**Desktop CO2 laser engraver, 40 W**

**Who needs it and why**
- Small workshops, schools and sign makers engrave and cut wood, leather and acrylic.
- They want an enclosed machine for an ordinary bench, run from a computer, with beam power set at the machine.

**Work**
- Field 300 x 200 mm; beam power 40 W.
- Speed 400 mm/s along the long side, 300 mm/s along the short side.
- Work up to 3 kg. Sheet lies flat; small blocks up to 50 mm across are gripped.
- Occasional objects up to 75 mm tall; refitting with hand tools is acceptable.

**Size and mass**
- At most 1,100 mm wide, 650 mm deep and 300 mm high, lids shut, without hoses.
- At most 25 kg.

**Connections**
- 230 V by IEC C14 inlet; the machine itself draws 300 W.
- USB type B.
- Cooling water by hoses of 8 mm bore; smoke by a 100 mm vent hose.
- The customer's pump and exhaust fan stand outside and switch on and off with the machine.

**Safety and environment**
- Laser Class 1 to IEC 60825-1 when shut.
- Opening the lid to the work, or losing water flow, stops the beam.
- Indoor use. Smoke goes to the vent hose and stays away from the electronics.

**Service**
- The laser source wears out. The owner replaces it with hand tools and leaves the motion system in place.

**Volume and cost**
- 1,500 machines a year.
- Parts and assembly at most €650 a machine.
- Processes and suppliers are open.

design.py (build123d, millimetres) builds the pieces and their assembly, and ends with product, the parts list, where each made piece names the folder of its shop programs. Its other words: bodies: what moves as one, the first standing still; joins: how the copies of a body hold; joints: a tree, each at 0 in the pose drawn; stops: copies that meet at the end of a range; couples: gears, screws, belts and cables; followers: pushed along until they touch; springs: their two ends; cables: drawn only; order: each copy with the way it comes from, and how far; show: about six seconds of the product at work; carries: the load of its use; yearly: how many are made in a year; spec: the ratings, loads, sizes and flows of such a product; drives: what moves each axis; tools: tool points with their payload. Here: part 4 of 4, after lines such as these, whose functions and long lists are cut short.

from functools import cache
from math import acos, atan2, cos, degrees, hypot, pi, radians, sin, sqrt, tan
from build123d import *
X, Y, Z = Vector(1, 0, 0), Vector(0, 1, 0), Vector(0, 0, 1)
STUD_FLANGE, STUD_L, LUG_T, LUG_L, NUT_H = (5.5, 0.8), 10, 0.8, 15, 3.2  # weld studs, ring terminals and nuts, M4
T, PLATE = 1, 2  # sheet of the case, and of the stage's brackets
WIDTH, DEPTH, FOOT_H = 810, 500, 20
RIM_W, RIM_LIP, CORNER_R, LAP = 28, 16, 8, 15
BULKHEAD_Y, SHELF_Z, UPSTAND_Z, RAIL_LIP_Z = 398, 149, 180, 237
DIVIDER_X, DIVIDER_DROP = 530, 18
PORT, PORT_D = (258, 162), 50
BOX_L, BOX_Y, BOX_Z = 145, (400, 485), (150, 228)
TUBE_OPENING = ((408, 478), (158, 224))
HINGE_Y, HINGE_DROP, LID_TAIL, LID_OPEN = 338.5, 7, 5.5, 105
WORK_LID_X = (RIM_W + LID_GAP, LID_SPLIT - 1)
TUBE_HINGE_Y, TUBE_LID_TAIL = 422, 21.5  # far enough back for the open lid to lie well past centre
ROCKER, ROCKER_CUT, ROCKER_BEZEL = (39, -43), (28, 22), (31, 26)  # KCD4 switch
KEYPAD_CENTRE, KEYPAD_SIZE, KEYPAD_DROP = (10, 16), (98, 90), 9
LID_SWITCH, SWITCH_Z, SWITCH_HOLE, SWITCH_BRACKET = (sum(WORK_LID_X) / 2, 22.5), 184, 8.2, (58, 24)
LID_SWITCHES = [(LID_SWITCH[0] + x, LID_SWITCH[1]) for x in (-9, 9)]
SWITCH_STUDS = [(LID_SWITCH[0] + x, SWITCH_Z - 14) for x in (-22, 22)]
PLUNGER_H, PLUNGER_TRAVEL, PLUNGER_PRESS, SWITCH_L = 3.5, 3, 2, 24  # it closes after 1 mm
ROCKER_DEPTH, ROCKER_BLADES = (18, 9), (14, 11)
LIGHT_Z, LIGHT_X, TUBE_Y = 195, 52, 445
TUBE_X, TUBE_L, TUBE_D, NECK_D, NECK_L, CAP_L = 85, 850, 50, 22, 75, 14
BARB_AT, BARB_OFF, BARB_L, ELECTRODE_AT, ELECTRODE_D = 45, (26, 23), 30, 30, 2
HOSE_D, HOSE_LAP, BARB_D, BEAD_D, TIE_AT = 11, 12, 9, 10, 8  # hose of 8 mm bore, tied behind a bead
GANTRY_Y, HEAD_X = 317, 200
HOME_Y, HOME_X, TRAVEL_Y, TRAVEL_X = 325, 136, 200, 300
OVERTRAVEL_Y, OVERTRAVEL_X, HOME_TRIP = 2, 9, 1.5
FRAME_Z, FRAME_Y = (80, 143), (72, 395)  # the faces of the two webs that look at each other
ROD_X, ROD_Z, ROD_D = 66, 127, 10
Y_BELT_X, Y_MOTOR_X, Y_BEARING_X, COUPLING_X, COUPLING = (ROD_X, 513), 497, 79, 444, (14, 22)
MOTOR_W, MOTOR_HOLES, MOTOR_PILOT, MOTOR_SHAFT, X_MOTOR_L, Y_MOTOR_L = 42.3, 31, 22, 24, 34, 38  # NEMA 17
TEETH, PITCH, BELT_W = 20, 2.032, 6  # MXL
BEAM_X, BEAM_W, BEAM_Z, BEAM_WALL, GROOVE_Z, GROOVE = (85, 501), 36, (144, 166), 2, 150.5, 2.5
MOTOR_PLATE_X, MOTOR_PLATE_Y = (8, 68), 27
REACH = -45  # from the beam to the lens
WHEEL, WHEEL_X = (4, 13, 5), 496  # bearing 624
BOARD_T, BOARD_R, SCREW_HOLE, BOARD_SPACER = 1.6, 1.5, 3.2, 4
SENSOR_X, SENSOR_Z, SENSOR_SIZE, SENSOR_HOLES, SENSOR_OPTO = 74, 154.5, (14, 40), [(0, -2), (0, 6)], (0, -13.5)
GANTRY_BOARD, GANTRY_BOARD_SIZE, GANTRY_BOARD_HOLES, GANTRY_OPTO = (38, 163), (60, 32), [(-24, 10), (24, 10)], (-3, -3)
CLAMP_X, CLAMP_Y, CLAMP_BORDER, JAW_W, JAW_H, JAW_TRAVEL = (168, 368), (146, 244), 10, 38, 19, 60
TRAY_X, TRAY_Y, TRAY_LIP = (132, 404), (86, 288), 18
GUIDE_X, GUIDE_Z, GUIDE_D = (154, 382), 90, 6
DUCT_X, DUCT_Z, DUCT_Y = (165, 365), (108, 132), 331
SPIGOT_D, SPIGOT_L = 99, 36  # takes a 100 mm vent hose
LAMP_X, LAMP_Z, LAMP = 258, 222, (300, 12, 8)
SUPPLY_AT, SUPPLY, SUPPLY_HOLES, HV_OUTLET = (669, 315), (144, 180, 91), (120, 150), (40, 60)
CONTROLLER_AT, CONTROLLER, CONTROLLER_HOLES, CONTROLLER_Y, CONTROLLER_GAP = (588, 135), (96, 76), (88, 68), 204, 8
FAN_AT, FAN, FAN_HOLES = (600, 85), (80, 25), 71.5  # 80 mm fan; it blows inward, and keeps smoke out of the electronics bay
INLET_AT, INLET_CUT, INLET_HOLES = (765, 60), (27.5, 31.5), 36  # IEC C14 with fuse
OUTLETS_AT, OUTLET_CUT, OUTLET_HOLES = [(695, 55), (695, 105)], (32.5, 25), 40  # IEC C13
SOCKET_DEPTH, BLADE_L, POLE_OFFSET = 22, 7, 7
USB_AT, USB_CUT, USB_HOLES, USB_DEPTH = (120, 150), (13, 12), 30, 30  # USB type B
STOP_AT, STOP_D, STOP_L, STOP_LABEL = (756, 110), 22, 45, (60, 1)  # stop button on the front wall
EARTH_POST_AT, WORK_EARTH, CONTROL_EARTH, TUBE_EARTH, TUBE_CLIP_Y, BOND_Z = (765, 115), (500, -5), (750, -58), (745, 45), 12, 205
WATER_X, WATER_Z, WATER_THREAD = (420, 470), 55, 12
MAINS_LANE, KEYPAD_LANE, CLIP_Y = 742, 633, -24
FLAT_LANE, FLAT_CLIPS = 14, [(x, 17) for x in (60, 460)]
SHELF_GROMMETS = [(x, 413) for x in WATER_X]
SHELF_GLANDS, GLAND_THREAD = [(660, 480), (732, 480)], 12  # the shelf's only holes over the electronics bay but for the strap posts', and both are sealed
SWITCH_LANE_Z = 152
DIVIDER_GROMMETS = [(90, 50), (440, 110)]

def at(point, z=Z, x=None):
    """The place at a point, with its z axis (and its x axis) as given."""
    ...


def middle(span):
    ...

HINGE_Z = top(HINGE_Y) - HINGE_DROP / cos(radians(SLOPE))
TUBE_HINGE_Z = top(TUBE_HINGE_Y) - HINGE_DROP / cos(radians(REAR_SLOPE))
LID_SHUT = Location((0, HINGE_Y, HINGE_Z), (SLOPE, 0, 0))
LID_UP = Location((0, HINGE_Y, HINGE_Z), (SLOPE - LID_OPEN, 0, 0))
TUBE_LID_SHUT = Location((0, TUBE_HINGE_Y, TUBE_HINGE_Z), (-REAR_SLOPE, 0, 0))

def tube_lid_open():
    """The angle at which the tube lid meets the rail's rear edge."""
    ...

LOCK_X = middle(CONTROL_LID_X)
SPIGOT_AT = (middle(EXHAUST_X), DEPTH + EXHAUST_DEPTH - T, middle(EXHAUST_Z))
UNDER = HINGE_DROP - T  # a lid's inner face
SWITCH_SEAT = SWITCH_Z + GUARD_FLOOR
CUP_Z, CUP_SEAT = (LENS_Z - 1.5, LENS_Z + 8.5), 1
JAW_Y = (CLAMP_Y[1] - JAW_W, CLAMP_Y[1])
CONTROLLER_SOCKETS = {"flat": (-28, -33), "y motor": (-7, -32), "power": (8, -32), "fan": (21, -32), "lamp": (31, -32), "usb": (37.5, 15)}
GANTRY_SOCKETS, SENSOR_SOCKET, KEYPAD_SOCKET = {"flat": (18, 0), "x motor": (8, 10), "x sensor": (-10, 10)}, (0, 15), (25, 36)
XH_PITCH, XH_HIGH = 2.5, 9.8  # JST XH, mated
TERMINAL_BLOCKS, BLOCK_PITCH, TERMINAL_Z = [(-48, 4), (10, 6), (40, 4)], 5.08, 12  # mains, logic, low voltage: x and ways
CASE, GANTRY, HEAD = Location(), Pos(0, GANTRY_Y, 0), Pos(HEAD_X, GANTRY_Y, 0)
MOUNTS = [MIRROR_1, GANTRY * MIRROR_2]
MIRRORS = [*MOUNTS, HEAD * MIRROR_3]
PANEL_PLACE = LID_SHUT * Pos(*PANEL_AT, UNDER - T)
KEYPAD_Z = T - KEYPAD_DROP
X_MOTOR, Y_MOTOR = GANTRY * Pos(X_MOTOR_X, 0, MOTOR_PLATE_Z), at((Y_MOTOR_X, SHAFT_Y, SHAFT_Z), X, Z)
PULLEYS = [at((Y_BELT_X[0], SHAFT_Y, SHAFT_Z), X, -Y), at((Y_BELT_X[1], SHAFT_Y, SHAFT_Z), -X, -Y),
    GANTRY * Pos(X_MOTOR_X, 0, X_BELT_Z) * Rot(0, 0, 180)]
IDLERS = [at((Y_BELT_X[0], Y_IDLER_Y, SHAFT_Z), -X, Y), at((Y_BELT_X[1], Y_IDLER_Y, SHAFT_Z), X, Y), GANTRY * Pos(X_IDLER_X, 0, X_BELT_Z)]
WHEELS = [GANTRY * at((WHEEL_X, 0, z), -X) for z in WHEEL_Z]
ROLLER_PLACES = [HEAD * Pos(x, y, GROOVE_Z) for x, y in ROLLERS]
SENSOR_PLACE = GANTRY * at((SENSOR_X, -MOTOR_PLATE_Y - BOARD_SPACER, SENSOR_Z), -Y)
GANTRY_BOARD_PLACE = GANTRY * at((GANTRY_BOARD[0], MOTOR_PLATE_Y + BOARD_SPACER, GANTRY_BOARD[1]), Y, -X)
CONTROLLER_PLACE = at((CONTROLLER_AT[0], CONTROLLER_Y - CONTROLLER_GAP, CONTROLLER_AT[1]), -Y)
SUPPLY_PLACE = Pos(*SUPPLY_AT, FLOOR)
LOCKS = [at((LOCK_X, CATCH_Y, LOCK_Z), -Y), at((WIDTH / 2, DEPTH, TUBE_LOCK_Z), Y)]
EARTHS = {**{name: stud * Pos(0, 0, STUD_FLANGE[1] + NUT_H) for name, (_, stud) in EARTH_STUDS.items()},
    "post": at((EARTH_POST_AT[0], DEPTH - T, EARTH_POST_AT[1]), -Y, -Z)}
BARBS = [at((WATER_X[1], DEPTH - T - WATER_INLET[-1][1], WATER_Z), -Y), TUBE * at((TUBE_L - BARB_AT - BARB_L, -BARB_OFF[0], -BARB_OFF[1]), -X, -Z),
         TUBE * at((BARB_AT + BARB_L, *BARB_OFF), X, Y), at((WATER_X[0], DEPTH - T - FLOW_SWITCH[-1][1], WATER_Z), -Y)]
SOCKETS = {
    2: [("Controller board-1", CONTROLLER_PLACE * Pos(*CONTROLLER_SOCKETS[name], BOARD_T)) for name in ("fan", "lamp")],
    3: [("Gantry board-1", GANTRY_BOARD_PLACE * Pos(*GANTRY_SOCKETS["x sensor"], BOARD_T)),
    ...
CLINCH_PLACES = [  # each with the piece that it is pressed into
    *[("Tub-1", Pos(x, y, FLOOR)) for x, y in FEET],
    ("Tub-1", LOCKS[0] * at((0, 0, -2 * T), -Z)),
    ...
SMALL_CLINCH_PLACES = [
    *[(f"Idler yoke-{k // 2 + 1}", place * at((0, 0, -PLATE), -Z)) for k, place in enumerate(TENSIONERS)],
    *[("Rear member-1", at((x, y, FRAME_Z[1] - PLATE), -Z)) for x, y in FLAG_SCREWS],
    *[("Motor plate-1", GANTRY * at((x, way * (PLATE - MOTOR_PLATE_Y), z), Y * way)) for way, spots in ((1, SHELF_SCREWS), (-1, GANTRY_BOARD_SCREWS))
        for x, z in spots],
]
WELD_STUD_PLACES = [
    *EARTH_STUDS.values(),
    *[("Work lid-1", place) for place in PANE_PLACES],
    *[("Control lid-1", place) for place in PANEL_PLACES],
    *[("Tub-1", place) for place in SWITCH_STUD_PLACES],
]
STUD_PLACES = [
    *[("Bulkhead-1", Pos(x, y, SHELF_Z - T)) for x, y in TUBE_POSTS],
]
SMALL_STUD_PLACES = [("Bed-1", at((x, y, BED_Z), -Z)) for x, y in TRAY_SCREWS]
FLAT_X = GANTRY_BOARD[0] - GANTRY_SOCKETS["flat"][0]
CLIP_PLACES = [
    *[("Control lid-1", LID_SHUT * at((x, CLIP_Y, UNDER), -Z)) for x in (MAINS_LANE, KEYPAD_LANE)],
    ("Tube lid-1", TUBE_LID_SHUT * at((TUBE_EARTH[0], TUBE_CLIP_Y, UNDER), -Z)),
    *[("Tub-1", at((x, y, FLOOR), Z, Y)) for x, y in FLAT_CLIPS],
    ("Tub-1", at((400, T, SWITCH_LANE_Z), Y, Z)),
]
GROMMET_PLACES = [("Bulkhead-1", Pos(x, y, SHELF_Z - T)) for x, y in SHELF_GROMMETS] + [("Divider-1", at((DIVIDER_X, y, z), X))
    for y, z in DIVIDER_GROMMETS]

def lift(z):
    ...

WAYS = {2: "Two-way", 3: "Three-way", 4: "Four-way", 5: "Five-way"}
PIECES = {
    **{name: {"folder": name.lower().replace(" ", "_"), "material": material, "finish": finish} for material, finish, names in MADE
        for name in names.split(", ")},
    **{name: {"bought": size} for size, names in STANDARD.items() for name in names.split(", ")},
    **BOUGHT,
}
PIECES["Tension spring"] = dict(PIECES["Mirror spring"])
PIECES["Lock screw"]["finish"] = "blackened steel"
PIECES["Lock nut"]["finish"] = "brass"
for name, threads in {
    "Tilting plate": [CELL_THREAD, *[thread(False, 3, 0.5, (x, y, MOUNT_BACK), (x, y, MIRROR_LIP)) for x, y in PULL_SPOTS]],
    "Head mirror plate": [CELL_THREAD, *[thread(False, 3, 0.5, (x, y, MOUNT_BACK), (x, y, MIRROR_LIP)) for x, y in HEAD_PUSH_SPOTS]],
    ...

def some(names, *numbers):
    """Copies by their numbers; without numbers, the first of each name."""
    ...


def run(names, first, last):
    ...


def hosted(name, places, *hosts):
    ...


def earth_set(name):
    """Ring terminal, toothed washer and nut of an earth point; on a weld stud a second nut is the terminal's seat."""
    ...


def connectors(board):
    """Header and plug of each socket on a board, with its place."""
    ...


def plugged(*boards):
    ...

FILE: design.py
BODIES = {
    "case": some("Tub"),
    "gantry": [*some("Bushing block, Ball bushing, Left end plate, Right end plate, Beam, Motor plate, Mirror shelf"),
        *some("Sensor board, Gantry board, Flat cable clamp, X motor, X belt"),
               *run("Beam screw, Board spacer, Board screw, Y belt screw", 1, 4), *run("Motor screw", 5, 8),
               *some("End plate screw, Motor plate screw, Wheel ring, Wheel spacer, Wheel screw, Wheel nut", 1, 2),
               *some("Stop spacer, Stop screw, Shelf screw, Home sensor, Sensor nut, Belt clamp, Y belt nut", 1, 2),
               *some("Idler yoke, Idler hub, Idler axle, Idler nut", 3), *some("Tension screw, Tension spring", 5, 6),
               *hosted("Small clinch nut", SMALL_CLINCH_PLACES, "Idler yoke-3", "Motor plate-1"),
               *some("Mirror post, Tilting plate, Mirror, Mirror plug", 2),
               *some("Post screw, Mirror spring, Pull screw", 3, 4), *run("Adjusting screw, Lock nut", 4, 6),
               *plugged("Gantry board-1", "Sensor board-1")],
    "head": [*some("Carriage, Belt tab, Head plate, Head block, Lens tube, Lens cup, Lens, Head mirror plate"),
        *run("Roller hub, Roller spacer, Roller screw, Roller nut", 1, 4),
             *run("Head standoff", 1, 3), *run("Standoff screw", 1, 6), *some("Mirror, Mirror plug, Belt clamp", 3),
             *some("X belt screw, Tab screw, Head block screw", 1, 2), *run("Adjusting screw, Lock nut", 7, 9), *some("Mirror spring, Pull screw", 5, 6)],
    "y shaft": [*some("Y rotor, Cross shaft, Coupling, Shaft bearing ring"), *some("Pulley", 1, 2), *some("Set screw", 1, 2, 4, 5)],
    "x shaft": [*some("X rotor"), *some("Pulley, Set screw", 3)],
    **{f"idler {k}": some("Idler", k) for k in (1, 2, 3)},
    **{f"roller {k}": some("Roller", k) for k in (1, 2, 3, 4)},
    **{f"wheel {k}": some("Wheel", k) for k in (1, 2)},
    "work lid": [*some("Work lid, Catch, Baffle, Window, Bolt bracket, Bolt spring, Spring bolt, Bolt pin, Bolt washer"), *run("Window nut", 1, 6), *earth_set("work lid"),
        *hosted("Weld stud", WELD_STUD_PLACES, "Work lid-1")],
    "control lid": [*some("Control lid, Panel, Overlay, Keypad board, Display, Mains switch, Mains rocker"), *some("Catch", 2),
        *earth_set("control lid"), *some("Cable clip", 1, 2),
                    *run("Panel nut", 1, 4), *run("Keypad standoff, Keypad screw", 1, 5), *run("Key", 1, 7),
                    *hosted("Weld stud", WELD_STUD_PLACES, "Control lid-1"), *plugged("Keypad board-1")],
    "tube lid": [*some("Tube lid"), *some("Cable clip", 3), *earth_set("tube lid"), *hosted("Weld stud", WELD_STUD_PLACES, "Tube lid-1")],
    "front lock": some("Lock screw", 1),
    "rear lock": some("Lock screw", 2),
    **{f"plunger {k}": some("Lid switch plunger", k) for k in (1, 2)},
    "jaw": some("Clamp jaw, Jaw bush"),
}

# The case is spot welded at its laps; rims, bulkhead and hinge block are seam welded, and ground flush where they show.
WELDS = [("Tub-1", other) for other in (*some("Left cheek, Right cheek, Left rim, Right rim, Bulkhead, Divider, Stiffener"),
    *run("Frame support", 1, 4))] + [
    ("Left rim-1", "Left cheek-1"), ("Right rim-1", "Right cheek-1"), ("Bulkhead-1", "Left rim-1"), ("Bulkhead-1", "Right rim-1"),
    ("Bulkhead-1", "Divider-1"),
    ("Bulkhead-1", "Left cheek-1"), ("Bulkhead-1", "Right cheek-1"), ("Hinge block-1", "Bulkhead-1"),
    ("Extension floor-1", "Extension hood-1"), ("Duct bottom-1", "Duct top-1"), ("Catch-1", "Work lid-1"), ("Bolt bracket-1", "Work lid-1"),
    ("Catch-2", "Control lid-1"), ("Baffle-1", "Catch-1"), ("Exhaust spigot-1", "Exhaust box-1")]
HOSTED = [("Clinch nut", CLINCH_PLACES, "press"), ("Small clinch nut", SMALL_CLINCH_PLACES, "press"), ("Clinch stud", STUD_PLACES, "press"),
    ("Small clinch stud", SMALL_STUD_PLACES, "press"), ("Weld stud", WELD_STUD_PLACES, "weld"), ("Grommet", GROMMET_PLACES, "snap"), ("Cable clip", CLIP_PLACES, "glue"),
          *[(f"{word} header", SOCKETS[ways], "solder") for ways, word in WAYS.items()]]
JOINS = [
    *[[a, b, "weld"] for a, b in WELDS],
    *[[f"{name}-{k + 1}", host, how] for name, places, how in HOSTED for k, (host, _) in enumerate(places)],
    *[[copy, "Panel-1", "press"] for copy in run("Keypad standoff", 1, 5)],
    *[[copy, "Controller bracket-1", "press"] for copy in run("Controller standoff", 1, 4)],
    *[[f"Hole plug-{k}", "Front member-1" if k < 3 else "Rear member-1", "snap"] for k in (1, 2, 3, 4)],
    *[[copy, "Laser tube-1", "glue"] for copy in some("Tube mirror cap", 1, 2)],
    *[[f"Hose tie-{k + 1}", barb, "tie"] for k, barb in enumerate(some("Water inlet, Laser tube, Laser tube, Flow switch"))],
    *[[copy, "Keypad board-1", "solder"] for copy in (*run("Key", 1, 7), "Display-1")],
    *[[copy, "Y rod-1", "glue"] for copy in some("Stop sleeve", 1, 2)],
    *[[f"Tube liner-{k}", other, how] for k in (1, 2) for other, how in (("Laser tube-1", "press"), (f"Tube strap-{k + 2}", "clamp"))],
    ["Home sensor-1", "Sensor board-1", "solder"], ["Home sensor-2", "Gantry board-1", "solder"],
    ["Overlay-1", "Panel-1", "glue"], ["Lamp-1", "Bulkhead-1", "glue"], ["Anode cover-1", "Laser tube-1", "glue"],
    ["Mains switch-1", "Panel-1", "snap"], ["Pivot dowel-1", "Hinge block-1", "press"], ["Jaw bush-1", "Clamp jaw-1", "glue"],
    ["Flat cable clamp-1", "Gantry board-1", "glue"], ["Bolt washer-1", "Work lid-1", "glue"],
    ["Ball bushing-1", "Bushing block-1", "glue"], ["Shaft bearing-1", "Bearing bracket-1", "press"], ["Bolt pin-1", "Spring bolt-1", "press"],
    ["Shaft bearing ring-1", "Cross shaft-1", "press"],  # a push fit on the ground shaft, with retaining compound
]


def spot(place, *point):
    return [round(v, 3) for v in (place * Pos(*point or (0, 0, 0))).position]


def heading(place, way=Z):
    return [round(v, 4) for v in Plane(place).from_local_coords(way) - place.position]


def spin(name, on, place):
    return {"name": name, "type": "hinge", "on": on, "moves": name, "at": spot(place), "axis": heading(place)}


Y_RANGE = [HOME_Y - TRAVEL_Y - OVERTRAVEL_Y - GANTRY_Y, HOME_Y + OVERTRAVEL_Y - GANTRY_Y]
X_RANGE = [HOME_X - OVERTRAVEL_X - HEAD_X, HOME_X + TRAVEL_X + OVERTRAVEL_X - HEAD_X]
PER_MM = 360 / (TEETH * PITCH)  # 6,400 microsteps a turn give 157.5 a millimetre: 63 kHz at 400 mm/s, from the controller's timers
LOCK_OUT = 16 * 360
JOINTS = [
    {"name": "Y", "type": "slide", "on": "case", "moves": "gantry", "at": [ROD_X, GANTRY_Y, ROD_Z], "axis": [0, 1, 0], "range": Y_RANGE},
    {"name": "X", "type": "slide", "on": "gantry", "moves": "head", "at": [HEAD_X, GANTRY_Y, GROOVE_Z], "axis": [1, 0, 0], "range": X_RANGE},
    spin("y shaft", "case", Y_MOTOR), spin("x shaft", "gantry", X_MOTOR),
    *[spin(f"idler {k + 1}", on, place) for k, (on, place) in enumerate(zip(("case", "case", "gantry"), IDLERS))],
    *[spin(f"roller {k + 1}", "head", place) for k, place in enumerate(ROLLER_PLACES)],
    *[spin(f"wheel {k + 1}", "gantry", place * lift(WHEEL[2] / 2)) for k, place in enumerate(WHEELS)],
    {"name": "work lid", "type": "hinge", "on": "case", "moves": "work lid", "at": [middle(WORK_LID_X), HINGE_Y, HINGE_Z], "axis": [1, 0, 0],
        "range": [0, LID_OPEN]},
    *[{"name": name, "type": "screw", "on": "case", "moves": name, "at": spot(place), "axis": heading(place), "pitch": 0.7, "range": [0, LOCK_OUT],
        "comes_out": True}
      for name, place in zip(("front lock", "rear lock"), LOCKS)],
    {"name": "control lid", "type": "hinge", "on": "case", "moves": "control lid", "at": [LOCK_X, HINGE_Y, HINGE_Z], "axis": [-1, 0, 0],
        "range": [0, LID_OPEN], "after": {"front lock": LOCK_OUT},
     "holds_by": ["Lock screw-1", "Catch-2"]},
    {"name": "tube lid", "type": "hinge", "on": "case", "moves": "tube lid", "at": [WIDTH / 2, TUBE_HINGE_Y, TUBE_HINGE_Z], "axis": [1, 0, 0],
        "range": [0, tube_lid_open()], "after": {"rear lock": LOCK_OUT, "work lid": LID_OPEN},
     "holds_by": ["Lock screw-2", "Tube lid-1"]},
    *[{"name": f"plunger {k + 1}", "type": "slide", "on": "case", "moves": f"plunger {k + 1}", "at": [*place, SWITCH_SEAT], "axis": [0, 0, 1],
        "range": [-PLUNGER_TRAVEL, 0]} for k, place in enumerate(LID_SWITCHES)],
    {"name": "jaw", "type": "slide", "on": "case", "moves": "jaw", "at": [middle(CLAMP_X), middle(JAW_Y), GUIDE_Z], "axis": [0, -1, 0],
        "range": [0, JAW_TRAVEL]},
]
COUPLES = [
    {"follows": "y shaft", "drive": "Y", "ratio": -PER_MM, "between": ["Pulley-2", "Belt clamp-2"], "belt": "Y belt-2"},
    {"follows": "x shaft", "drive": "X", "ratio": PER_MM, "between": ["Pulley-3", "Belt clamp-3"], "belt": "X belt-1"},
    *[{"follows": f"idler {k}", "drive": shaft, "between": [f"Idler-{k}", f"Pulley-{k}"], "belt": belt}
        for k, shaft, belt in ((1, "y shaft", "Y belt-1"), (2, "y shaft", "Y belt-2"), (3, "x shaft", "X belt-1"))],
    *[{"follows": f"roller {k}", "drive": "X", "between": [f"Roller-{k}", "Beam-1"], "friction": True} for k in (1, 2, 3, 4)],
    *[{"follows": f"wheel {k}", "drive": "Y", "between": [f"Wheel-{k}", "Side member-2"], "friction": True} for k in (1, 2)],
]

# ---- Order of assembly

FAR = 1000
UP = Z * 500


def put(copies, *moves, **more):
    """A step; the moves lead from the copies' place outward. A single one is a direction."""
    step = {"put": some(copies) if isinstance(copies, str) and copies[0] != "@" else [copies] if isinstance(copies, str) else copies, **more}
    moves = [[round(v, 4) for v in Vector(move)] for move in moves]
    return {**step, "path": moves} if len(moves) > 1 else {**step, "from": moves[0], "travel": FAR} if moves else step


def group(name, *steps):
    return {"group": name, "steps": list(steps)}


def along(place, way=Z):
    return Vector(heading(place, way))


SWITCH_STUD_COPIES = hosted("Weld stud", WELD_STUD_PLACES, "Tub-1")[-len(SWITCH_STUDS):]


def clinched(host):
    """A sheet with its nuts and studs pressed in or welded on, as a group. The lid switches' studs wait until the divider is in."""
    kinds = (("Clinch nut", CLINCH_PLACES), ("Small clinch nut", SMALL_CLINCH_PLACES), ("Weld stud", WELD_STUD_PLACES))
    nuts = [put([f"{name}-{k + 1}"], along(place) * 6, WAYS_OUT.get(host, along(place)) * FAR) for name, places in kinds
        for k, (owner, place) in enumerate(places) if owner == host and f"{name}-{k + 1}" not in SWITCH_STUD_COPIES]
    studs = [put([f"{name}-{k + 1}"], -along(place)) for name, places in (("Clinch stud", STUD_PLACES), ("Small clinch stud", SMALL_STUD_PLACES))
        for k, (owner, place) in enumerate(places) if owner == host]
    return group(host.lower().removesuffix("-1"), put([host]), *nuts, *studs)


def fitted(board):
    """A board and its connectors."""
    return [put(board), *[put(pair, along(place)) for pair, place in connectors(f"{board}-1")]]


# Where a nut or stud cannot leave along its own axis
WAYS_OUT = {"Tub-1": X, "Front member-1": -Y, "Rear member-1": -Y, "Bulkhead-1": X, "Motor plate-1": Z, "Extension hood-1": -Z}


def idler_group(k):
    yoke, axle = clinched(f"Idler yoke-{k}"), along(IDLERS[k - 1])
    return group(f"idler {k}", yoke, put(f"@{yoke['group']}"), put(some("Idler, Idler hub", k), -along(IDLERS[k - 1], X)),
        put(some("Idler axle", k), axle), put(some("Idler nut", k), -axle))


def cell(k, plate):
    back = -along(MIRRORS[k - 1])
    return group(f"mirror cell {k}", put(plate), put(some("Mirror", k), back), put(some("Mirror plug", k), back))


def adjusters(first, last, way):
    steps = [group(f"adjuster {k}", put(some("Adjusting screw", k)), put(some("Lock nut", k), -way)) for k in range(first, last + 1)]
    return [*steps, *[put(f"@adjuster {k}", way) for k in range(first, last + 1)]]


def mount_group(k, base):
    back, pair = -along(MOUNTS[k - 1]), (2 * k - 1, 2 * k)
    return group(f"mirror mount {k}", put(some("Mirror post", k)), *adjusters(3 * k - 2, 3 * k, back), cell(k, some("Tilting plate", k)),
        put(f"@mirror cell {k}", -back),
                 put(some("Mirror spring", *pair), back), put(some("Pull screw", *pair), back), put(base, -Z), put(some("Post screw", *pair), -Z))


def earthed(name, *moves):
    return [put([copy], *moves) for copy in earth_set(name)]


def pulley(k):
    return [put(some("Pulley", k), along(PULLEYS[k - 1]) * (1 if k == 3 else -1))]


LID_NORMAL, OPEN_NORMAL, TUBE_LID_NORMAL = along(LID_SHUT), along(LID_UP), along(TUBE_LID_SHUT)
CASE_STEPS = [
    *[clinched(host) for host in some("Tub, Right cheek, Left rim, Right rim, Bulkhead, Divider")],
    put("@tub"), put("Stiffener", -Z), put("@divider", Z * 2.5, -X * FAR), put(run("Frame support", 1, 4), Z), put("Left cheek", -X),
    put("@right cheek", X),
    put("@bulkhead", Z), put("@left rim", Z), put("@right rim", Z), put("Hinge block", -Y * 10, UP), put(SWITCH_STUD_COPIES, Y * 30, UP),
]
BED_STEPS = [
    clinched("Bed-1"), put("@bed"),
    group("jaw with rods", put("Clamp jaw"), put("Jaw bush", Y), put(some("Guide rod", 1, 2), -Y), put(some("Clamp spring", 1, 2), -Y)),
    group("clamp", put("Clamp frame"), put("@jaw with rods", -Z), put(some("Guide screw", 1, 2), -Y), put(some("Guide screw", 3, 4), Y)),
    put("@clamp", -Z), put(run("Clamp frame nut", 1, 8), -Z),
]
HEAD_STEPS = [
    put("Head plate"), put("Head block", Z), put(some("Head block screw", 1, 2), -Z), put("Lens tube", -Z), put("Lens", -Z), put("Lens cup", -Z),
    cell(3, some("Head mirror plate")), group("mirror mount 3", put("@mirror cell 3"), *adjusters(7, 9, (X + Z).normalized())),
    put("@mirror mount 3", X + Z), put(some("Mirror spring", 5, 6), X + Z), put(some("Pull screw", 5, 6), X + Z),
]
CARRIAGE_STEPS = [
    put("Carriage"), put(run("Roller spacer", 1, 4), Z), *[put(some("Roller, Roller hub", k), Z) for k in (1, 2, 3, 4)],
    put(run("Roller screw", 1, 4), Z), put(run("Roller nut", 1, 4), -Z), put("Belt tab", -Z), put(some("Tab screw", 1, 2), Z),
]
# The X belt is led round its idler and clamped in the open; then the beam slides over both.
X_BELT_STEPS = [
    idler_group(3), put("@idler 3"), put("X belt", in_place="threaded"), group("carriage", *CARRIAGE_STEPS), put("@carriage", -Z),
    put(some("Belt clamp", 3), Y * 2, UP), put(some("X belt screw", 1, 2), Y),
    put(run("Head standoff", 1, 3), Z), put(run("Standoff screw", 1, 3), -Z),
]
GANTRY_STEPS = [
    group("carriage with belt", *X_BELT_STEPS), put("@carriage with belt"), put("Beam", X), group("head", *HEAD_STEPS), put("@head", Z),
    put(run("Standoff screw", 4, 6), Z),
    put(some("Stop spacer", 1, 2), Y), put(some("Stop screw", 1, 2), Y), put("Left end plate", -X), put(some("Beam screw", 1, 2), -X),
    group("right end", put("Right end plate"), put(some("Wheel spacer", 1), -X), put(some("Wheel, Wheel ring", 1), -X),
          put(some("Wheel screw", 1), -X), put(some("Wheel nut", 1), X)),
    put(some("Tension spring", 5, 6), X), put("@right end", X), put(some("Beam screw", 3, 4), X), put(some("Tension screw", 5, 6), X),
]
ROD_STEPS = [put("Bushing block"), put("Ball bushing", Y), put("Y rod", Y), put(some("Stop sleeve", 1), -Y), put(some("Stop sleeve", 2), Y)]
STAGE_STEPS = [
    clinched("Rear member-1"), put("@rear member"), put(some("Side member", 1, 2), -Y), put(run("Frame screw", 5, 8), Y), put("Y flag", Z),
    put(some("Flag screw", 1, 2), Z),
    put(run("Tension screw", 1, 4), Y), put(run("Tension spring", 1, 4), -Y), idler_group(1), idler_group(2), put("@idler 1", -Y),
    put("@idler 2", -Y),
    group("rod", *ROD_STEPS), put("@rod", -Y), put(some("Rod screw", 2), Y),
    clinched("Front member-1"), put("@front member", -Y), put(some("Rod screw", 1), -Y), put(run("Hole plug", 1, 4), Z),
    group("shaft bearing", put("Bearing bracket"), put("Shaft bearing, Shaft bearing ring", -X)), put("@shaft bearing", -Y),
    put("Y motor bracket", -Y), put(run("Frame screw", 1, 4), -Y),
    put("Y motor, Y rotor", -X * 30, -Y * FAR), put(run("Motor screw", 1, 4), X), put("Coupling", -X * 20, -Y * FAR), put("Cross shaft", -X),
    *pulley(1), *pulley(2), put(some("Set screw", 1, 2, 4, 5), -Y),
    group("gantry", *GANTRY_STEPS), put("@gantry", Z), put(some("End plate screw", 1, 2), Z),
    put(some("Wheel spacer", 2), -Z), put(some("Wheel, Wheel ring", 2), -Z), put(some("Wheel screw", 2), -X * 20, -Z * FAR),
    put(some("Wheel nut", 2), X),
    put(some("Y belt", 1, 2), in_place="threaded"), put(some("Belt clamp", 1), -Z * 2, -X * FAR), put(some("Belt clamp", 2), -Z * 2, X * FAR),
    put(run("Y belt screw", 1, 4), -Z), put(some("Y belt nut", 1, 2), Z),
]
MOTOR_PLATE_STEPS = [
    clinched("Motor plate-1"), put("@motor plate"), put("X motor, X rotor", -Z), put(run("Motor screw", 5, 8), Z), *pulley(3),
    put(some("Set screw", 3), -X),
    *[step for k, board, way in ((1, "Sensor board", -Y), (2, "Gantry board", Y)) for step in (
        put(some("Board spacer", 2 * k - 1, 2 * k), way), group(board.lower(), *fitted(board), put(some("Home sensor", k), way)),
        put(f"@{board.lower()}", way), put(some("Board screw", 2 * k - 1, 2 * k), way))],
    put(some("Sensor nut", 1, 2), Y), put("Flat cable clamp", Y),
]
WORK_LID_STEPS = [
    clinched("Work lid-1"), put("@work lid"), put(some("Catch", 1), along(LID_UP, Y) * 20, -OPEN_NORMAL * FAR),
    put("Baffle", along(LID_UP, Y) * 20, -OPEN_NORMAL * FAR), put("Bolt bracket", -OPEN_NORMAL),
    put("Window", -OPEN_NORMAL), put(run("Window nut", 1, 6), -OPEN_NORMAL), put("Bolt spring", -OPEN_NORMAL), put("Bolt washer", -X),
]
CONTROL_LID_STEPS = [
    clinched("Control lid-1"), put("@control lid"), put(some("Catch", 2), along(LID_SHUT, Y) * 20, -Z * FAR),
    group("panel", put("Panel"), put(run("Keypad standoff", 1, 5), LID_NORMAL), put("Overlay", LID_NORMAL),
          group("keypad", *fitted("Keypad board"), put([*run("Key", 1, 7), "Display-1"], LID_NORMAL)), put("@keypad", -LID_NORMAL),
          put(run("Keypad screw", 1, 5), -LID_NORMAL), put("Mains switch, Mains rocker", LID_NORMAL)),
    put("@panel", -LID_NORMAL), put(run("Panel nut", 1, 4), -LID_NORMAL), *earthed("control lid", -LID_NORMAL),
    put(some("Cable clip", 1, 2), -LID_NORMAL),
]
TO_PORT = Vector(0, PORT[0] - HINGE_Y, 0), Vector(0, 0, PORT[1] - HINGE_Z + 40)
ORDER = [
    group("case", *CASE_STEPS), put("@case"), put(run("Foot", 1, 4), -Z), put(run("Foot screw", 1, 4), -Z),
    put(some("Grommet", 1, 2), Z), put(some("Grommet", 3), X * 30, UP), put(some("Grommet", 4), X * 30, -Y * 200, UP),
    put(some("Gland", 1, 2), Z), put(some("Gland nut", 1, 2), -Z * 15, -Y * 250, UP),
    put("Mains inlet", Y), put(some("Accessory outlet", 1, 2), Y), put(run("Socket screw", 1, 6), Y), put("Fan", -Y * 250, UP),
    put(run("Fan screw", 1, 4), Y),
    put("Earth post", Y), *earthed("post", -Y * 250, -X * 20, UP), *earthed("inlet", Z), *earthed("supply", Z), *earthed("to control lid", Z),
    *earthed("to work lid", -Y * 15, -Z * 30, -Y * 80, UP), *earthed("to tube lid", Y * 15, UP), *earthed("to extension", Y * 15, UP),
    put(some("Cable clip", 4, 5), Z * 10, Y * 30, UP), put(some("Cable clip", 6), Y * 30, UP),
    put("USB socket", -X * 60, UP), put(some("USB screw", 1, 2), X),
    put("Stop label", -Y), put("Stop button, Stop head", -Y), put("Stop button nut", Y * 60, UP),
    put("Water inlet", -Y * 30, -X * 150, -Y * 200, UP), put("Flow switch", -Y * 250, UP), put(some("Water nut", 1, 2), Y),
    put(some("Hose tie", 1, 4), in_place="tied"),
    put(run("Bed post", 1, 4), Z), put(run("Bed screw", 1, 4), -Z),
    group("bed with clamp", *BED_STEPS), put("@bed with clamp", Z), put(run("Sunk screw", 1, 4), Z),
    # The stage is built on a table and tilted in, rear member first.
    group("stage", *STAGE_STEPS), put("@stage", -Y * 12, Z * 25, -Y * 55, X * 4.5, UP,
        turn={"at": [0, FRAME_Y[1] + PLATE, FRAME_Z[1]], "axis": [-1, 0, 0], "angle": 20}), put(run("Frame bolt", 1, 4), -Z),
    # The X belt's slack loop is held aside for the motor plate, and then slipped over the pulley.
    group("x drive", *MOTOR_PLATE_STEPS), put("@x drive", Z * 50, X * 24, -Y * 25, UP), put(some("Motor plate screw", 1, 2), Z),
    mount_group(2, "Mirror shelf"), put("@mirror mount 2", -Y * 60, X * 30, UP), put(some("Shelf screw", 1, 2), -Y * 80, X * 30, UP),
    group("duct", put("Duct top"), put("Duct bottom", -Z)), put("@duct", Y), put(run("Duct screw", 1, 4), Y),
    group("exhaust", put("Exhaust box"), put("Exhaust spigot", Y)), put("@exhaust", Y), put(run("Exhaust screw", 1, 4), Y),
    put("Lamp", -Y * 20, Z * 6, -Y * 40, UP),
    put([*some("Supply, Six-way terminal"), *some("Four-way terminal", 1, 2)], -Y * 100, UP), put(run("Supply screw", 1, 4), -Z),
    group("controller", put("Controller bracket"), put(run("Controller standoff", 1, 4), Y),
          group("controller board", *fitted("Controller board")), put("@controller board", -Y), put(run("Controller screw", 1, 4), -Y)),
    put("@controller", X * 20, UP), put(some("Bracket screw", 1, 2), X * 150, UP),
    group("interlock", put("Switch bracket"), put(some("Switch guard", 1, 2), Z), put(some("Lid switch, Lid switch plunger", 1, 2), Z),
        put(some("Lid switch nut", 1, 2), -Z)),
    put("@interlock", Y * 30, UP), put(some("Switch bracket nut", 1, 2), Y * 50, UP),
    mount_group(1, "Mirror stand"), put("@mirror mount 1", Z * 5, X * 25, UP), put(some("Stand screw", 1, 2), Z),
    put(run("Tube post", 1, 4), Z), put(some("Tube strap", 1, 2), Z), put(some("Hook screw", 1, 2), Z),
    put([*some("Laser tube"), *some("Tube mirror cap", 1, 2)], X), put(some("Tube liner", 1, 2), in_place="threaded"),
    put(some("Tube strap", 3, 4), X * 25, UP), put(some("Strap screw", 1, 2), Z), put("Anode cover", Y), put(some("Hose tie", 2, 3), in_place="tied"),
    clinched("Tube lid-1"), group("tube lid with lug", put("@tube lid"), *earthed("tube lid", -TUBE_LID_NORMAL),
        put(some("Cable clip", 3), -TUBE_LID_NORMAL)),
    put("@tube lid with lug", Z), put(some("Pivot washer", 4, 5), Z),
    put(some("Pivot screw", 2), X * (LIGHT_X - RIM_W), Z * (LIGHT_Z + 10 - TUBE_HINGE_Z), -Y * 96, UP),
    put(some("Pivot screw", 3), -X * 15, -Y * 7, -Z * 43, X * 300),
    group("control lid with panel", *CONTROL_LID_STEPS), put("@control lid with panel", Z), put(some("Pivot washer", 2, 3), Z),
    put("Pivot dowel", -X * 60, UP), put(some("Pivot screw", 1), -X * 15, -Z * 40, *TO_PORT, -X * 290, UP),
    # The work lid slides onto the dowel with its left side raised.
    put(some("Pivot washer", 1), -X * 20, UP), group("work lid with window", *WORK_LID_STEPS),
    put("@work lid with window", -X * 8, UP, turn={"at": [WORK_LID_X[1] - T / 2, HINGE_Y, HINGE_Z], "axis": [0, 1, 0], "angle": 2}),
    *earthed("work lid", -OPEN_NORMAL * 30, UP), put("Spring bolt", X * 45, -Y * 30, UP), put("Bolt pin", along(LID_UP, -Y) * 15, -Y * 30, UP),
    put(some("Lock screw", 1), -Y), put(some("Lock screw", 2), Y),
    clinched("Extension hood-1"), group("extension", put("@extension hood"), put("Extension floor", -Z), *earthed("extension", Y * 15, -X * FAR)),
    put("@extension", X), put(run("Extension screw", 1, 4), X),
]


# ---- Cables and hoses

BROWN, LIGHT_BLUE, GREEN, RED, YELLOW, GREY, DARK = (f"{colour} plastic"
    for colour in ("#7a4520", "#2f7fd0", "#86b030", "#c0202a", "#d8c020", "#c8c8c4", "black"))
MAINS_D, SIGNAL_D, CORE_D, BRAID_D, FLAT_WAYS, FLAT_T = 2.4, 1.5, 1.2, 1.5, 12, 0.9


def cable(d, finish, *route, aside=Vector()):
    """Runs straight from corner to corner, or beside them, with bends of over three diameters' radius.
    A corner is a point of the case, or a body with a point."""
    bodies = [corner[0] if isinstance(corner[0], str) else "case" for corner in route]
    points = [Vector(corner[1] if isinstance(corner[0], str) else corner) for corner in route]
    ways = [(b - a).normalized() for a, b in zip(points, points[1:])]
    through = [(bodies[0], points[0] + aside, ways[0])]
    for body, point, before, after in zip(bodies[1:], points[1:], ways, ways[1:]):
        reach, mitre = max(3.2 * d, 5) * tan(radians(before.get_angle(after)) / 2), aside.dot(after) / (1 + before.dot(after))
        point, aside = point + aside - before * mitre, aside - (before + after) * mitre
        through += [(body, point - before * reach, before), (body, point + after * reach, after)]
    through.append((bodies[-1], points[-1] + aside, ways[-1]))
    return {"d": d, "finish": finish, "through": [[body, [round(v, 2) for v in point], [round(v, 3) for v in way]] for body, point, way in through]}


def cores(d, colours, row, *route):
    """Cores side by side, which start in a row."""
    return [cable(d, colour, *route, aside=row * (d + 0.1) * (k - (len(colours) - 1) / 2)) for k, colour in enumerate(colours)]


def on(body, place, *points):
    return [(body, spot(place, *point)) for point in points]


def to_supply(block, way, reach):
    """The last two corners of a wire that enters a terminal of the supply."""
    x, ways = TERMINAL_BLOCKS[block]
    x += BLOCK_PITCH * (way - (ways - 1) / 2)
    return on("case", SUPPLY_PLACE, *[(x, 0.5 - SUPPLY[1] / 2 - out, TERMINAL_Z) for out in (reach, 0)])


def to_socket(body, board, socket, reach, pin=0):
    return on(body, board, *[(socket[0] + pin * XH_PITCH, socket[1], BOARD_T + XH_HIGH + out) for out in (reach, 0)])


def to_controller(name, reach, pin=0):
    return to_socket("case", CONTROLLER_PLACE, CONTROLLER_SOCKETS[name], reach, pin)


def to_mains(centre, pole, reach):
    """Live is pole 1, neutral -1, earth 0."""
    z = centre[1] + (4 if centre == INLET_AT else 0) + (-2 if pole else 2)
    return [(centre[0] + POLE_OFFSET * pole, DEPTH - SOCKET_DEPTH - BLADE_L - out, z) for out in (reach, 0)]


def to_stop(pole, row):
    """Row 1 comes from the rocker, row -1 leads to the supply."""
    return [(STOP_AT[0] + 5 * pole, STOP_L - STOP_LABEL[1] + out, STOP_AT[1] + 5 * row) for out in (20, 0)]


def to_lug(name, reach=10):
    return on(name if name in BODIES else "case", EARTHS[name], *[(LUG_L + out, 0, 2) for out in (reach, 0)])


def to_barb(k):
    """A hose's end, pushed over its barb."""
    return on("case", BARBS[k], (0, 0, -HOSE_LAP))[0]


def over_hinge(lane, x):
    """Through a clip under the control lid, and down from its hinge with a slack bow."""
    return [*on("control lid", LID_SHUT, (lane, CLIP_Y + 16, UNDER - 3), (lane, CLIP_Y + 16, -22)), (x, HINGE_Y + 42, 200), (x, HINGE_Y + 12, 150)]


def from_rocker(pole, row, x):
    blade, lane = (ROCKER[0] + ROCKER_BLADES[0] / 2 * row, ROCKER[1] + ROCKER_BLADES[1] / 2 * pole), MAINS_LANE - 4 + 2.6 * row + 1.3 * pole
    return [*on("control lid", PANEL_PLACE, *[(*blade, T - sum(ROCKER_DEPTH) - out) for out in (0, 12)]),
        *on("control lid", LID_SHUT, (lane, -95, -20), (lane, -60, UNDER - 3)), *over_hinge(lane, x)]


def through_divider(grommet, y, z, *xs):
    return [(x, DIVIDER_GROMMETS[grommet][0] + y, DIVIDER_GROMMETS[grommet][1] + z) for x in xs]


def through_shelf(hole, *zs):
    return [(*hole, z) for z in zs]


POLES = ((1, BROWN, 3), (-1, LIGHT_BLUE, 2))  # pole, colour, way on the mains block
MAINS = [
    *[cable(MAINS_D, colour, *from_rocker(pole, 1, 774 + 2 * pole), *to_mains(INLET_AT, pole, 70)) for pole, colour, _ in POLES],
    *[cable(MAINS_D, colour, *from_rocker(pole, -1, 756 + 2 * pole), *to_stop(pole, 1)) for pole, colour, _ in POLES],
    *[cable(MAINS_D, colour, *to_stop(pole, -1)[::-1], (756 + 2 * pole, 178 + 2 * pole, 33), *to_supply(0, way, 47 - 2 * pole))
        for pole, colour, way in POLES],
    *[cable(MAINS_D, colour, *to_supply(0, way, 22 + 2 * pole)[::-1], (584 - 2 * pole, 203 - 2 * pole, 42), (584 - 2 * pole, 438 + 2 * pole, 42),
        *to_mains(OUTLETS_AT[0], pole, 33 - 2 * pole))
      for pole, colour, way in POLES],
    *[cable(MAINS_D, colour, *to_mains(OUTLETS_AT[0], pole, 12)[::-1], *to_mains(OUTLETS_AT[1], pole, 12))
        for pole, colour in ((1, BROWN), (-1, LIGHT_BLUE), (0, GREEN))],
]
EARTHING = [cable(MAINS_D, GREEN, *route) for route in (
    (*to_mains(INLET_AT, 0, 28)[::-1], *to_lug("inlet", 50)),
    (*to_mains(INLET_AT, 0, 20)[::-1], *to_mains(OUTLETS_AT[0], 0, 20)),
    (*to_lug("post")[::-1], (EARTH_POST_AT[0], DEPTH - 49, 90), *to_mains(OUTLETS_AT[1], 0, 20)),
    (*to_supply(0, 1, 15)[::-1], *to_lug("supply", 13)),
    (to_lug("control lid")[1], *over_hinge(CONTROL_EARTH[0], EARTHS["to control lid"].position.X), *to_lug("to control lid", 35)),
    (*to_lug("tube lid", 36)[::-1], *on("tube lid", TUBE_LID_SHUT, (TUBE_EARTH[0], -6, -28)), *to_lug("to tube lid")),
    (*to_lug("to extension", 12)[::-1], *[(WIDTH + x, TUBE_OPENING[0][0] + 5, BOND_Z) for x in (-7, 7)], *to_lug("extension", 9)),
)]
BRAID_X = WORK_EARTH[0] - LUG_L - 10
EARTH_BRAID = cable(BRAID_D, "tin", *to_lug("work lid")[::-1], *on("work lid", LID_UP, (BRAID_X, WORK_EARTH[1], -11)),
    (BRAID_X, HINGE_Y - 10, RAIL_LIP_Z - 4), *to_lug("to work lid", 18))
ANODE_X, CATHODE_X, PIN_Y = TUBE_X + TUBE_L - ELECTRODE_AT, TUBE_X + ELECTRODE_AT, TUBE_Y + NECK_D / 2 + 7
INLET_Y, OUTLET_Y, INLET_Z, OUTLET_Z = TUBE_Y - BARB_OFF[0], TUBE_Y + BARB_OFF[0], LIGHT_Z - BARB_OFF[1], LIGHT_Z + BARB_OFF[1]
TUBE_LINES = [
    cable(5, RED, *on("case", SUPPLY_PLACE, *[(HV_OUTLET[0], SUPPLY[1] / 2 + out, HV_OUTLET[1]) for out in (10, 28)]),
        *through_shelf(SHELF_GLANDS[1], 112, 192), (WIDTH, 474, 180), (850, 474, 180), (868, PIN_Y, LIGHT_Z),
        (ANODE_X - ELECTRODE_D / 2, PIN_Y, LIGHT_Z)),
    cable(3, DARK, (CATHODE_X, PIN_Y + 3, LIGHT_Z), (CATHODE_X, 491, LIGHT_Z), (CATHODE_X + 20, 491, 165), (590, 491, 165), (630, 484, 184),
        *through_shelf(SHELF_GLANDS[0], 184, 130), (575, 425, 130), (575, 425, 26), (575, 215, 26), *to_supply(0, 0, 10)),
    # Both hoses swing clear of the straps; the return crosses over the tube.
    cable(HOSE_D, "#e6e3d8 plastic", to_barb(0), *through_shelf(SHELF_GROMMETS[1], WATER_Z, 186), (620, INLET_Y, INLET_Z - 7),
        (740, INLET_Y, INLET_Z - 7), (WIDTH - 10, INLET_Y, INLET_Z), to_barb(1)),
    cable(HOSE_D, "#e6e3d8 plastic", to_barb(2), (175, OUTLET_Y, OUTLET_Z), (210, OUTLET_Y, OUTLET_Z + 9), (270, OUTLET_Y, OUTLET_Z + 9),
        *through_shelf(SHELF_GROMMETS[0], OUTLET_Z + 9, WATER_Z), to_barb(3)),
]
FLOW_LEADS = [[(WATER_X[0] + x, DEPTH - 20, z) for z in (WATER_Z + 11.8, 107)] for x in (-2, 2)]
# From the lid switches along the front wall, and down to the divider's grommet; a link joins the two in series
LID_LEADS = [[*[(x + s, y, z) for z in (SWITCH_SEAT - SWITCH_L, SWITCH_LANE_Z + s)], (LID_SWITCH[0] + 30, 5, SWITCH_LANE_Z + s),
    *[(506 + s, y, z) for y, z in ((5, SWITCH_LANE_Z + s), (5, 47))]] for (x, y), s in zip(LID_SWITCHES, (-1.5, 1.5))]
LID_LINK = [(LID_SWITCHES[k][0] + s, LID_SWITCH[1], SWITCH_SEAT - SWITCH_L - drop)
    for k, s, drop in ((0, 1.5, 0), (0, 1.5, 6), (1, -1.5, 6), (1, -1.5, 0))]

PROTECT_LOOP = [cable(SIGNAL_D, YELLOW, *route) for route in (
    (*FLOW_LEADS[0], *through_divider(1, -2, -3, 500, 560), (560, 438, 30), (560, 190, 30), *to_supply(1, 2, 35)),
    (*FLOW_LEADS[1], *through_divider(1, 2, -3, 500, 556), (556, 442, 47), *through_divider(0, 4, -3, 556, LID_LEADS[0][-1][0]), *LID_LEADS[0][::-1]),
    LID_LINK,
    (*LID_LEADS[1], *through_divider(0, 2, -3, LID_LEADS[1][-1][0], 570), *to_supply(1, 3, 60)),
)]
KEYPAD_BACK = PANEL_PLACE * Pos(*KEYPAD_CENTRE, KEYPAD_Z) * Rot(0, 180, 0)
PAIR, PHASES = (RED, DARK), (RED, LIGHT_BLUE, GREEN, DARK)
FLAT_Y = MOTOR_PLATE_Y + BOARD_SPACER + BOARD_T + 1
Y_SOCKET, X_SOCKET = ((0, MOTOR_W / 2 + 5, 5.5 - long) for long in (Y_MOTOR_L, X_MOTOR_L))
CONTROLS = [
    *[cable(SIGNAL_D, colour, *to_socket("control lid", KEYPAD_BACK, (-KEYPAD_SOCKET[0], KEYPAD_SOCKET[1]), 12, 1.5 - k)[::-1],
        *on("control lid", LID_SHUT, (KEYPAD_LANE - 3 + 2 * k, -60, UNDER - 3)),
            *over_hinge(KEYPAD_LANE - 3 + 2 * k, 680 + 2 * k), (680 + 2 * k, 212, 120), *to_supply(1, way, 13))
                for k, (way, colour) in enumerate(((1, GREY), (3, DARK), (4, LIGHT_BLUE), (5, RED)))],
    *[cable(1.8, colour, *to_supply(block, way, 40 + 3 * k)[::-1], *to_controller("power", 22, k - 2))
        for k, (block, way, colour) in enumerate(((2, 0, RED), (2, 1, DARK), (2, 3, GREY), (1, 2, YELLOW)))],
    cable(4.5, DARK, (WIDTH - T - USB_DEPTH, *USB_AT), (730, *USB_AT),
        *on("case", CONTROLLER_PLACE, *[(CONTROLLER[0] / 2 + out, CONTROLLER_SOCKETS["usb"][1], BOARD_T + 5.5) for out in (60, 0)])),
    *cores(CORE_D, PAIR, -Z, *[(x, DEPTH - 13, FAN_AT[1] - 28) for x in (FAN_AT[0] - FAN[0] / 2, 549)], (549, 170, FAN_AT[1] - 28),
        *to_controller("fan", 14)),
    *cores(CORE_D, PAIR, Y, *[(x, BULKHEAD_Y - 5, LAMP_Z) for x in (LAMP_X + LAMP[0] / 2, DIVIDER_X - 3)], (DIVIDER_X - 3, BULKHEAD_Y - 5, 130),
        (DIVIDER_X - 3, 415, 130), *through_divider(1, 0, 3, 500, 551), (551, 440, 64),
          (551, 176, 64), *to_controller("lamp", 11)),
    *cores(CORE_D, PHASES, Z, *on("case", Y_MOTOR, Y_SOCKET, Vector(Y_SOCKET) + Y * 9), (Y_MOTOR_X + Y_SOCKET[2], 7, 47),
        *through_divider(0, -2.5, -3, Y_MOTOR_X + Y_SOCKET[2], 581), *to_controller("y motor", 18)),
    *cores(FLAT_T, ["white plastic"] * FLAT_WAYS, X, *on("gantry", GANTRY, (FLAT_X, FLAT_Y, GANTRY_BOARD[1] + GANTRY_SOCKETS["flat"][1] - 3), (FLAT_X, FLAT_Y, 70),
        (FLAT_X, FLAT_Y - 25, 35)), (FLAT_X, 105, 24), (FLAT_X, FLAT_LANE, 24), (474, FLAT_LANE, 24),
          *through_divider(0, 0, 2, 510, 560), (560, 150, 52),
          *on("case", CONTROLLER_PLACE, *[(CONTROLLER_SOCKETS["flat"][0], -CONTROLLER[1] / 2 + 2 - out, BOARD_T + 1) for out in (25, 0)])),
    *cores(CORE_D, PHASES, X, *on("gantry", X_MOTOR, X_SOCKET, Vector(X_SOCKET) + Y * 26),
        *to_socket("gantry", GANTRY_BOARD_PLACE, GANTRY_SOCKETS["x motor"], 12)),
    *cores(CORE_D, (*PAIR, GREY), X, *to_socket("gantry", SENSOR_PLACE, SENSOR_SOCKET, 5.6)[::-1],
        *on("gantry", GANTRY, (SENSOR_X, -46, 140), (35, -46, 136), (4.5, -46, 150), (4.5, 54, 173)),
           *to_socket("gantry", GANTRY_BOARD_PLACE, GANTRY_SOCKETS["x sensor"], 12)),
]


product = {
    "name": "Desktop CO2 laser engraver, 40 W, 300 x 200 mm",
    "yearly": 1500,
    "pieces": PIECES,
    "bodies": BODIES,
    "joins": JOINS,
    "joints": JOINTS,
    "stops": [
        *[{"joint": "X", "at": end, "between": ["Head standoff-3", f"Stop spacer-{k + 1}"]} for k, end in enumerate(X_RANGE)],
        *[{"joint": "Y", "at": end, "between": ["Ball bushing-1", f"Stop sleeve-{k + 1}"]} for k, end in enumerate(Y_RANGE)],
        # The lids have no stays. An open front lid leans on the rail 7.6 mm from its hinge, and is not made to be forced further.
        {"joint": "work lid", "at": 0, "between": ["Work lid-1", "Bulkhead-1"]},
        {"joint": "work lid", "at": LID_OPEN, "between": ["Catch-1", "Tub-1"]},
        {"joint": "control lid", "at": 0, "between": ["Catch-2", "Tub-1"]},
        {"joint": "control lid", "at": LID_OPEN, "between": ["Control lid-1", "Bulkhead-1"]},
        {"joint": "tube lid", "at": 0, "between": ["Tube lid-1", "Bulkhead-1"]},
        {"joint": "tube lid", "at": tube_lid_open(), "between": ["Tube lid-1", "Bulkhead-1"]},
        *[{"joint": "jaw", "at": end, "between": ["Clamp jaw-1", "Clamp frame-1"]} for end in (0, JAW_TRAVEL)],
    ],
    "couples": COUPLES,
    "followers": [{"joint": f"plunger {k}", "between": [f"Lid switch plunger-{k}", "Baffle-1"], "toward": 1} for k in (1, 2)],
    "springs": [
        *[{"copy": f"Clamp spring-{k + 1}", "from": ["case", [x, TRAY_Y[0] + T, GUIDE_Z]], "to": ["jaw", [x, JAW_Y[0], GUIDE_Z]]}
            for k, x in enumerate(GUIDE_X)],
    ],
    # Peak: the holding torque over the pulley's pitch radius of 6.47 mm. Rated: two thirds of it, at cutting speeds.
    # At top speed about 18 N is left in Y and 9 N in X; speeding up takes 7 N in Y (5 m/s2) and 4 N in X (10 m/s2).
    "drives": [{"joint": "Y", "by": ["Y motor-1", "Y rotor-1"], "rated": 30, "peak": 46, "speed": 300},
        {"joint": "X", "by": ["X motor-1", "X rotor-1"], "rated": 20, "peak": 30, "speed": 400}],
    "tools": [{"on": "Lens cup-1", "at": [HEAD_X, GANTRY_Y + REACH, CUP_Z[0]], "payload_kg": 0}],
    # Rails
    #   230 V, 1.3 A: fused inlet, both poles of the rocker and of the stop button, then the supply and the two outlets for pump and exhaust fan; 0.75 mm2.
    #   Rocker and stop button each stop beam and drives at once.
    #   11 kV, 4 to 20 mA: supply, red 40 kV lead, anode; cathode, black lead, the supply's return terminal.
    #   24 V, 2 A: supply to controller J1. The controller makes its own 5 V, 0.5 A, for the home sensors, and from that 3.3 V for its logic.
    #   5 V, 1 A: supply to keypad J1, which sends back the power setting (0 to 5 V) and the test fire.
    # Loads and inputs
    #   Y motor, 1 A: driver A2, controller J2, four-core lead.
    #   X motor, 0.6 A: driver A1, controller J3, flat cable with two ways a phase lead, gantry board J2, four-core lead.
    #   The flat cable, 12 ways at 1 mm with its contacts on opposite faces, is folded at its corners and joins controller J3 to gantry board J1 pin for pin.
    #   Y home sensor: on the gantry board. X home sensor: three-core lead to gantry board J3. Both reach the controller by the flat cable.
    #   Fan and lamp, 24 V: controller J5 and J6, two-core leads. Fire: controller Q1, J1, the supply's active-low input. Jobs: USB lead to controller J4.
    #   Flow switch and both lid switches lie in series from the supply's protect terminal to ground: with any one open the tube is dark.
    #   Controller J1 reads that terminal too: when the loop opens it stops both axes and drops the fire output, until the operator resumes the job.
    #   Earth: inlet to its own floor stud, and on to outlets and earth post. The supply, each lid and the extension box have a wire of their own to the case.
    #   There are no brakes and no encoders.
    # Water: inlet, the tube's anode end, its output end, flow switch. Air: floor slots, work bay, duct, exhaust box, spigot.
    # Pump, 100 mm vent hose and exhaust fan stand outside.
    "cables": MAINS + EARTHING + [EARTH_BRAID] + TUBE_LINES + PROTECT_LOOP + CONTROLS,
    "order": ORDER,
    "show": [
        {"move": {"Y": Y_RANGE[1], "X": X_RANGE[0]}, "seconds": 0.5},
        {"move": {"X": X_RANGE[1]}, "seconds": 1}, {"move": {"Y": Y_RANGE[0]}, "seconds": 0.8}, {"move": {"X": X_RANGE[0]}, "seconds": 1},
        {"move": {"Y": -110, "X": 70}, "seconds": 0.6}, {"move": {"work lid": LID_OPEN}, "seconds": 1},
        {"light": True, "move": {"X": 130, "Y": -100}, "seconds": 0.4}, {"move": {"work lid": 0, "X": 0, "Y": 0}, "seconds": 1},
    ],
    "carries": [{"on": ["Bed-1"], "newtons": 30}],
    "spec": {"size": [WIDTH + BOX_L, None, None], "grams": 21500, "volts": 230, "watts": 300,
        "flows": [{"of": "water", "bar": 0.5, "in": spot(BARBS[1], 0, 0, -2), "out": spot(BARBS[2], 0, 0, -2), "bore": 3},
            {"of": "air", "bar": 0, "in": [middle(DUCT_X), DUCT_Y + 2, middle(DUCT_Z)], "out": spot(at(SPIGOT_AT, Y), 0, 0, SPIGOT_L - 2), "bore": 20}]},
}
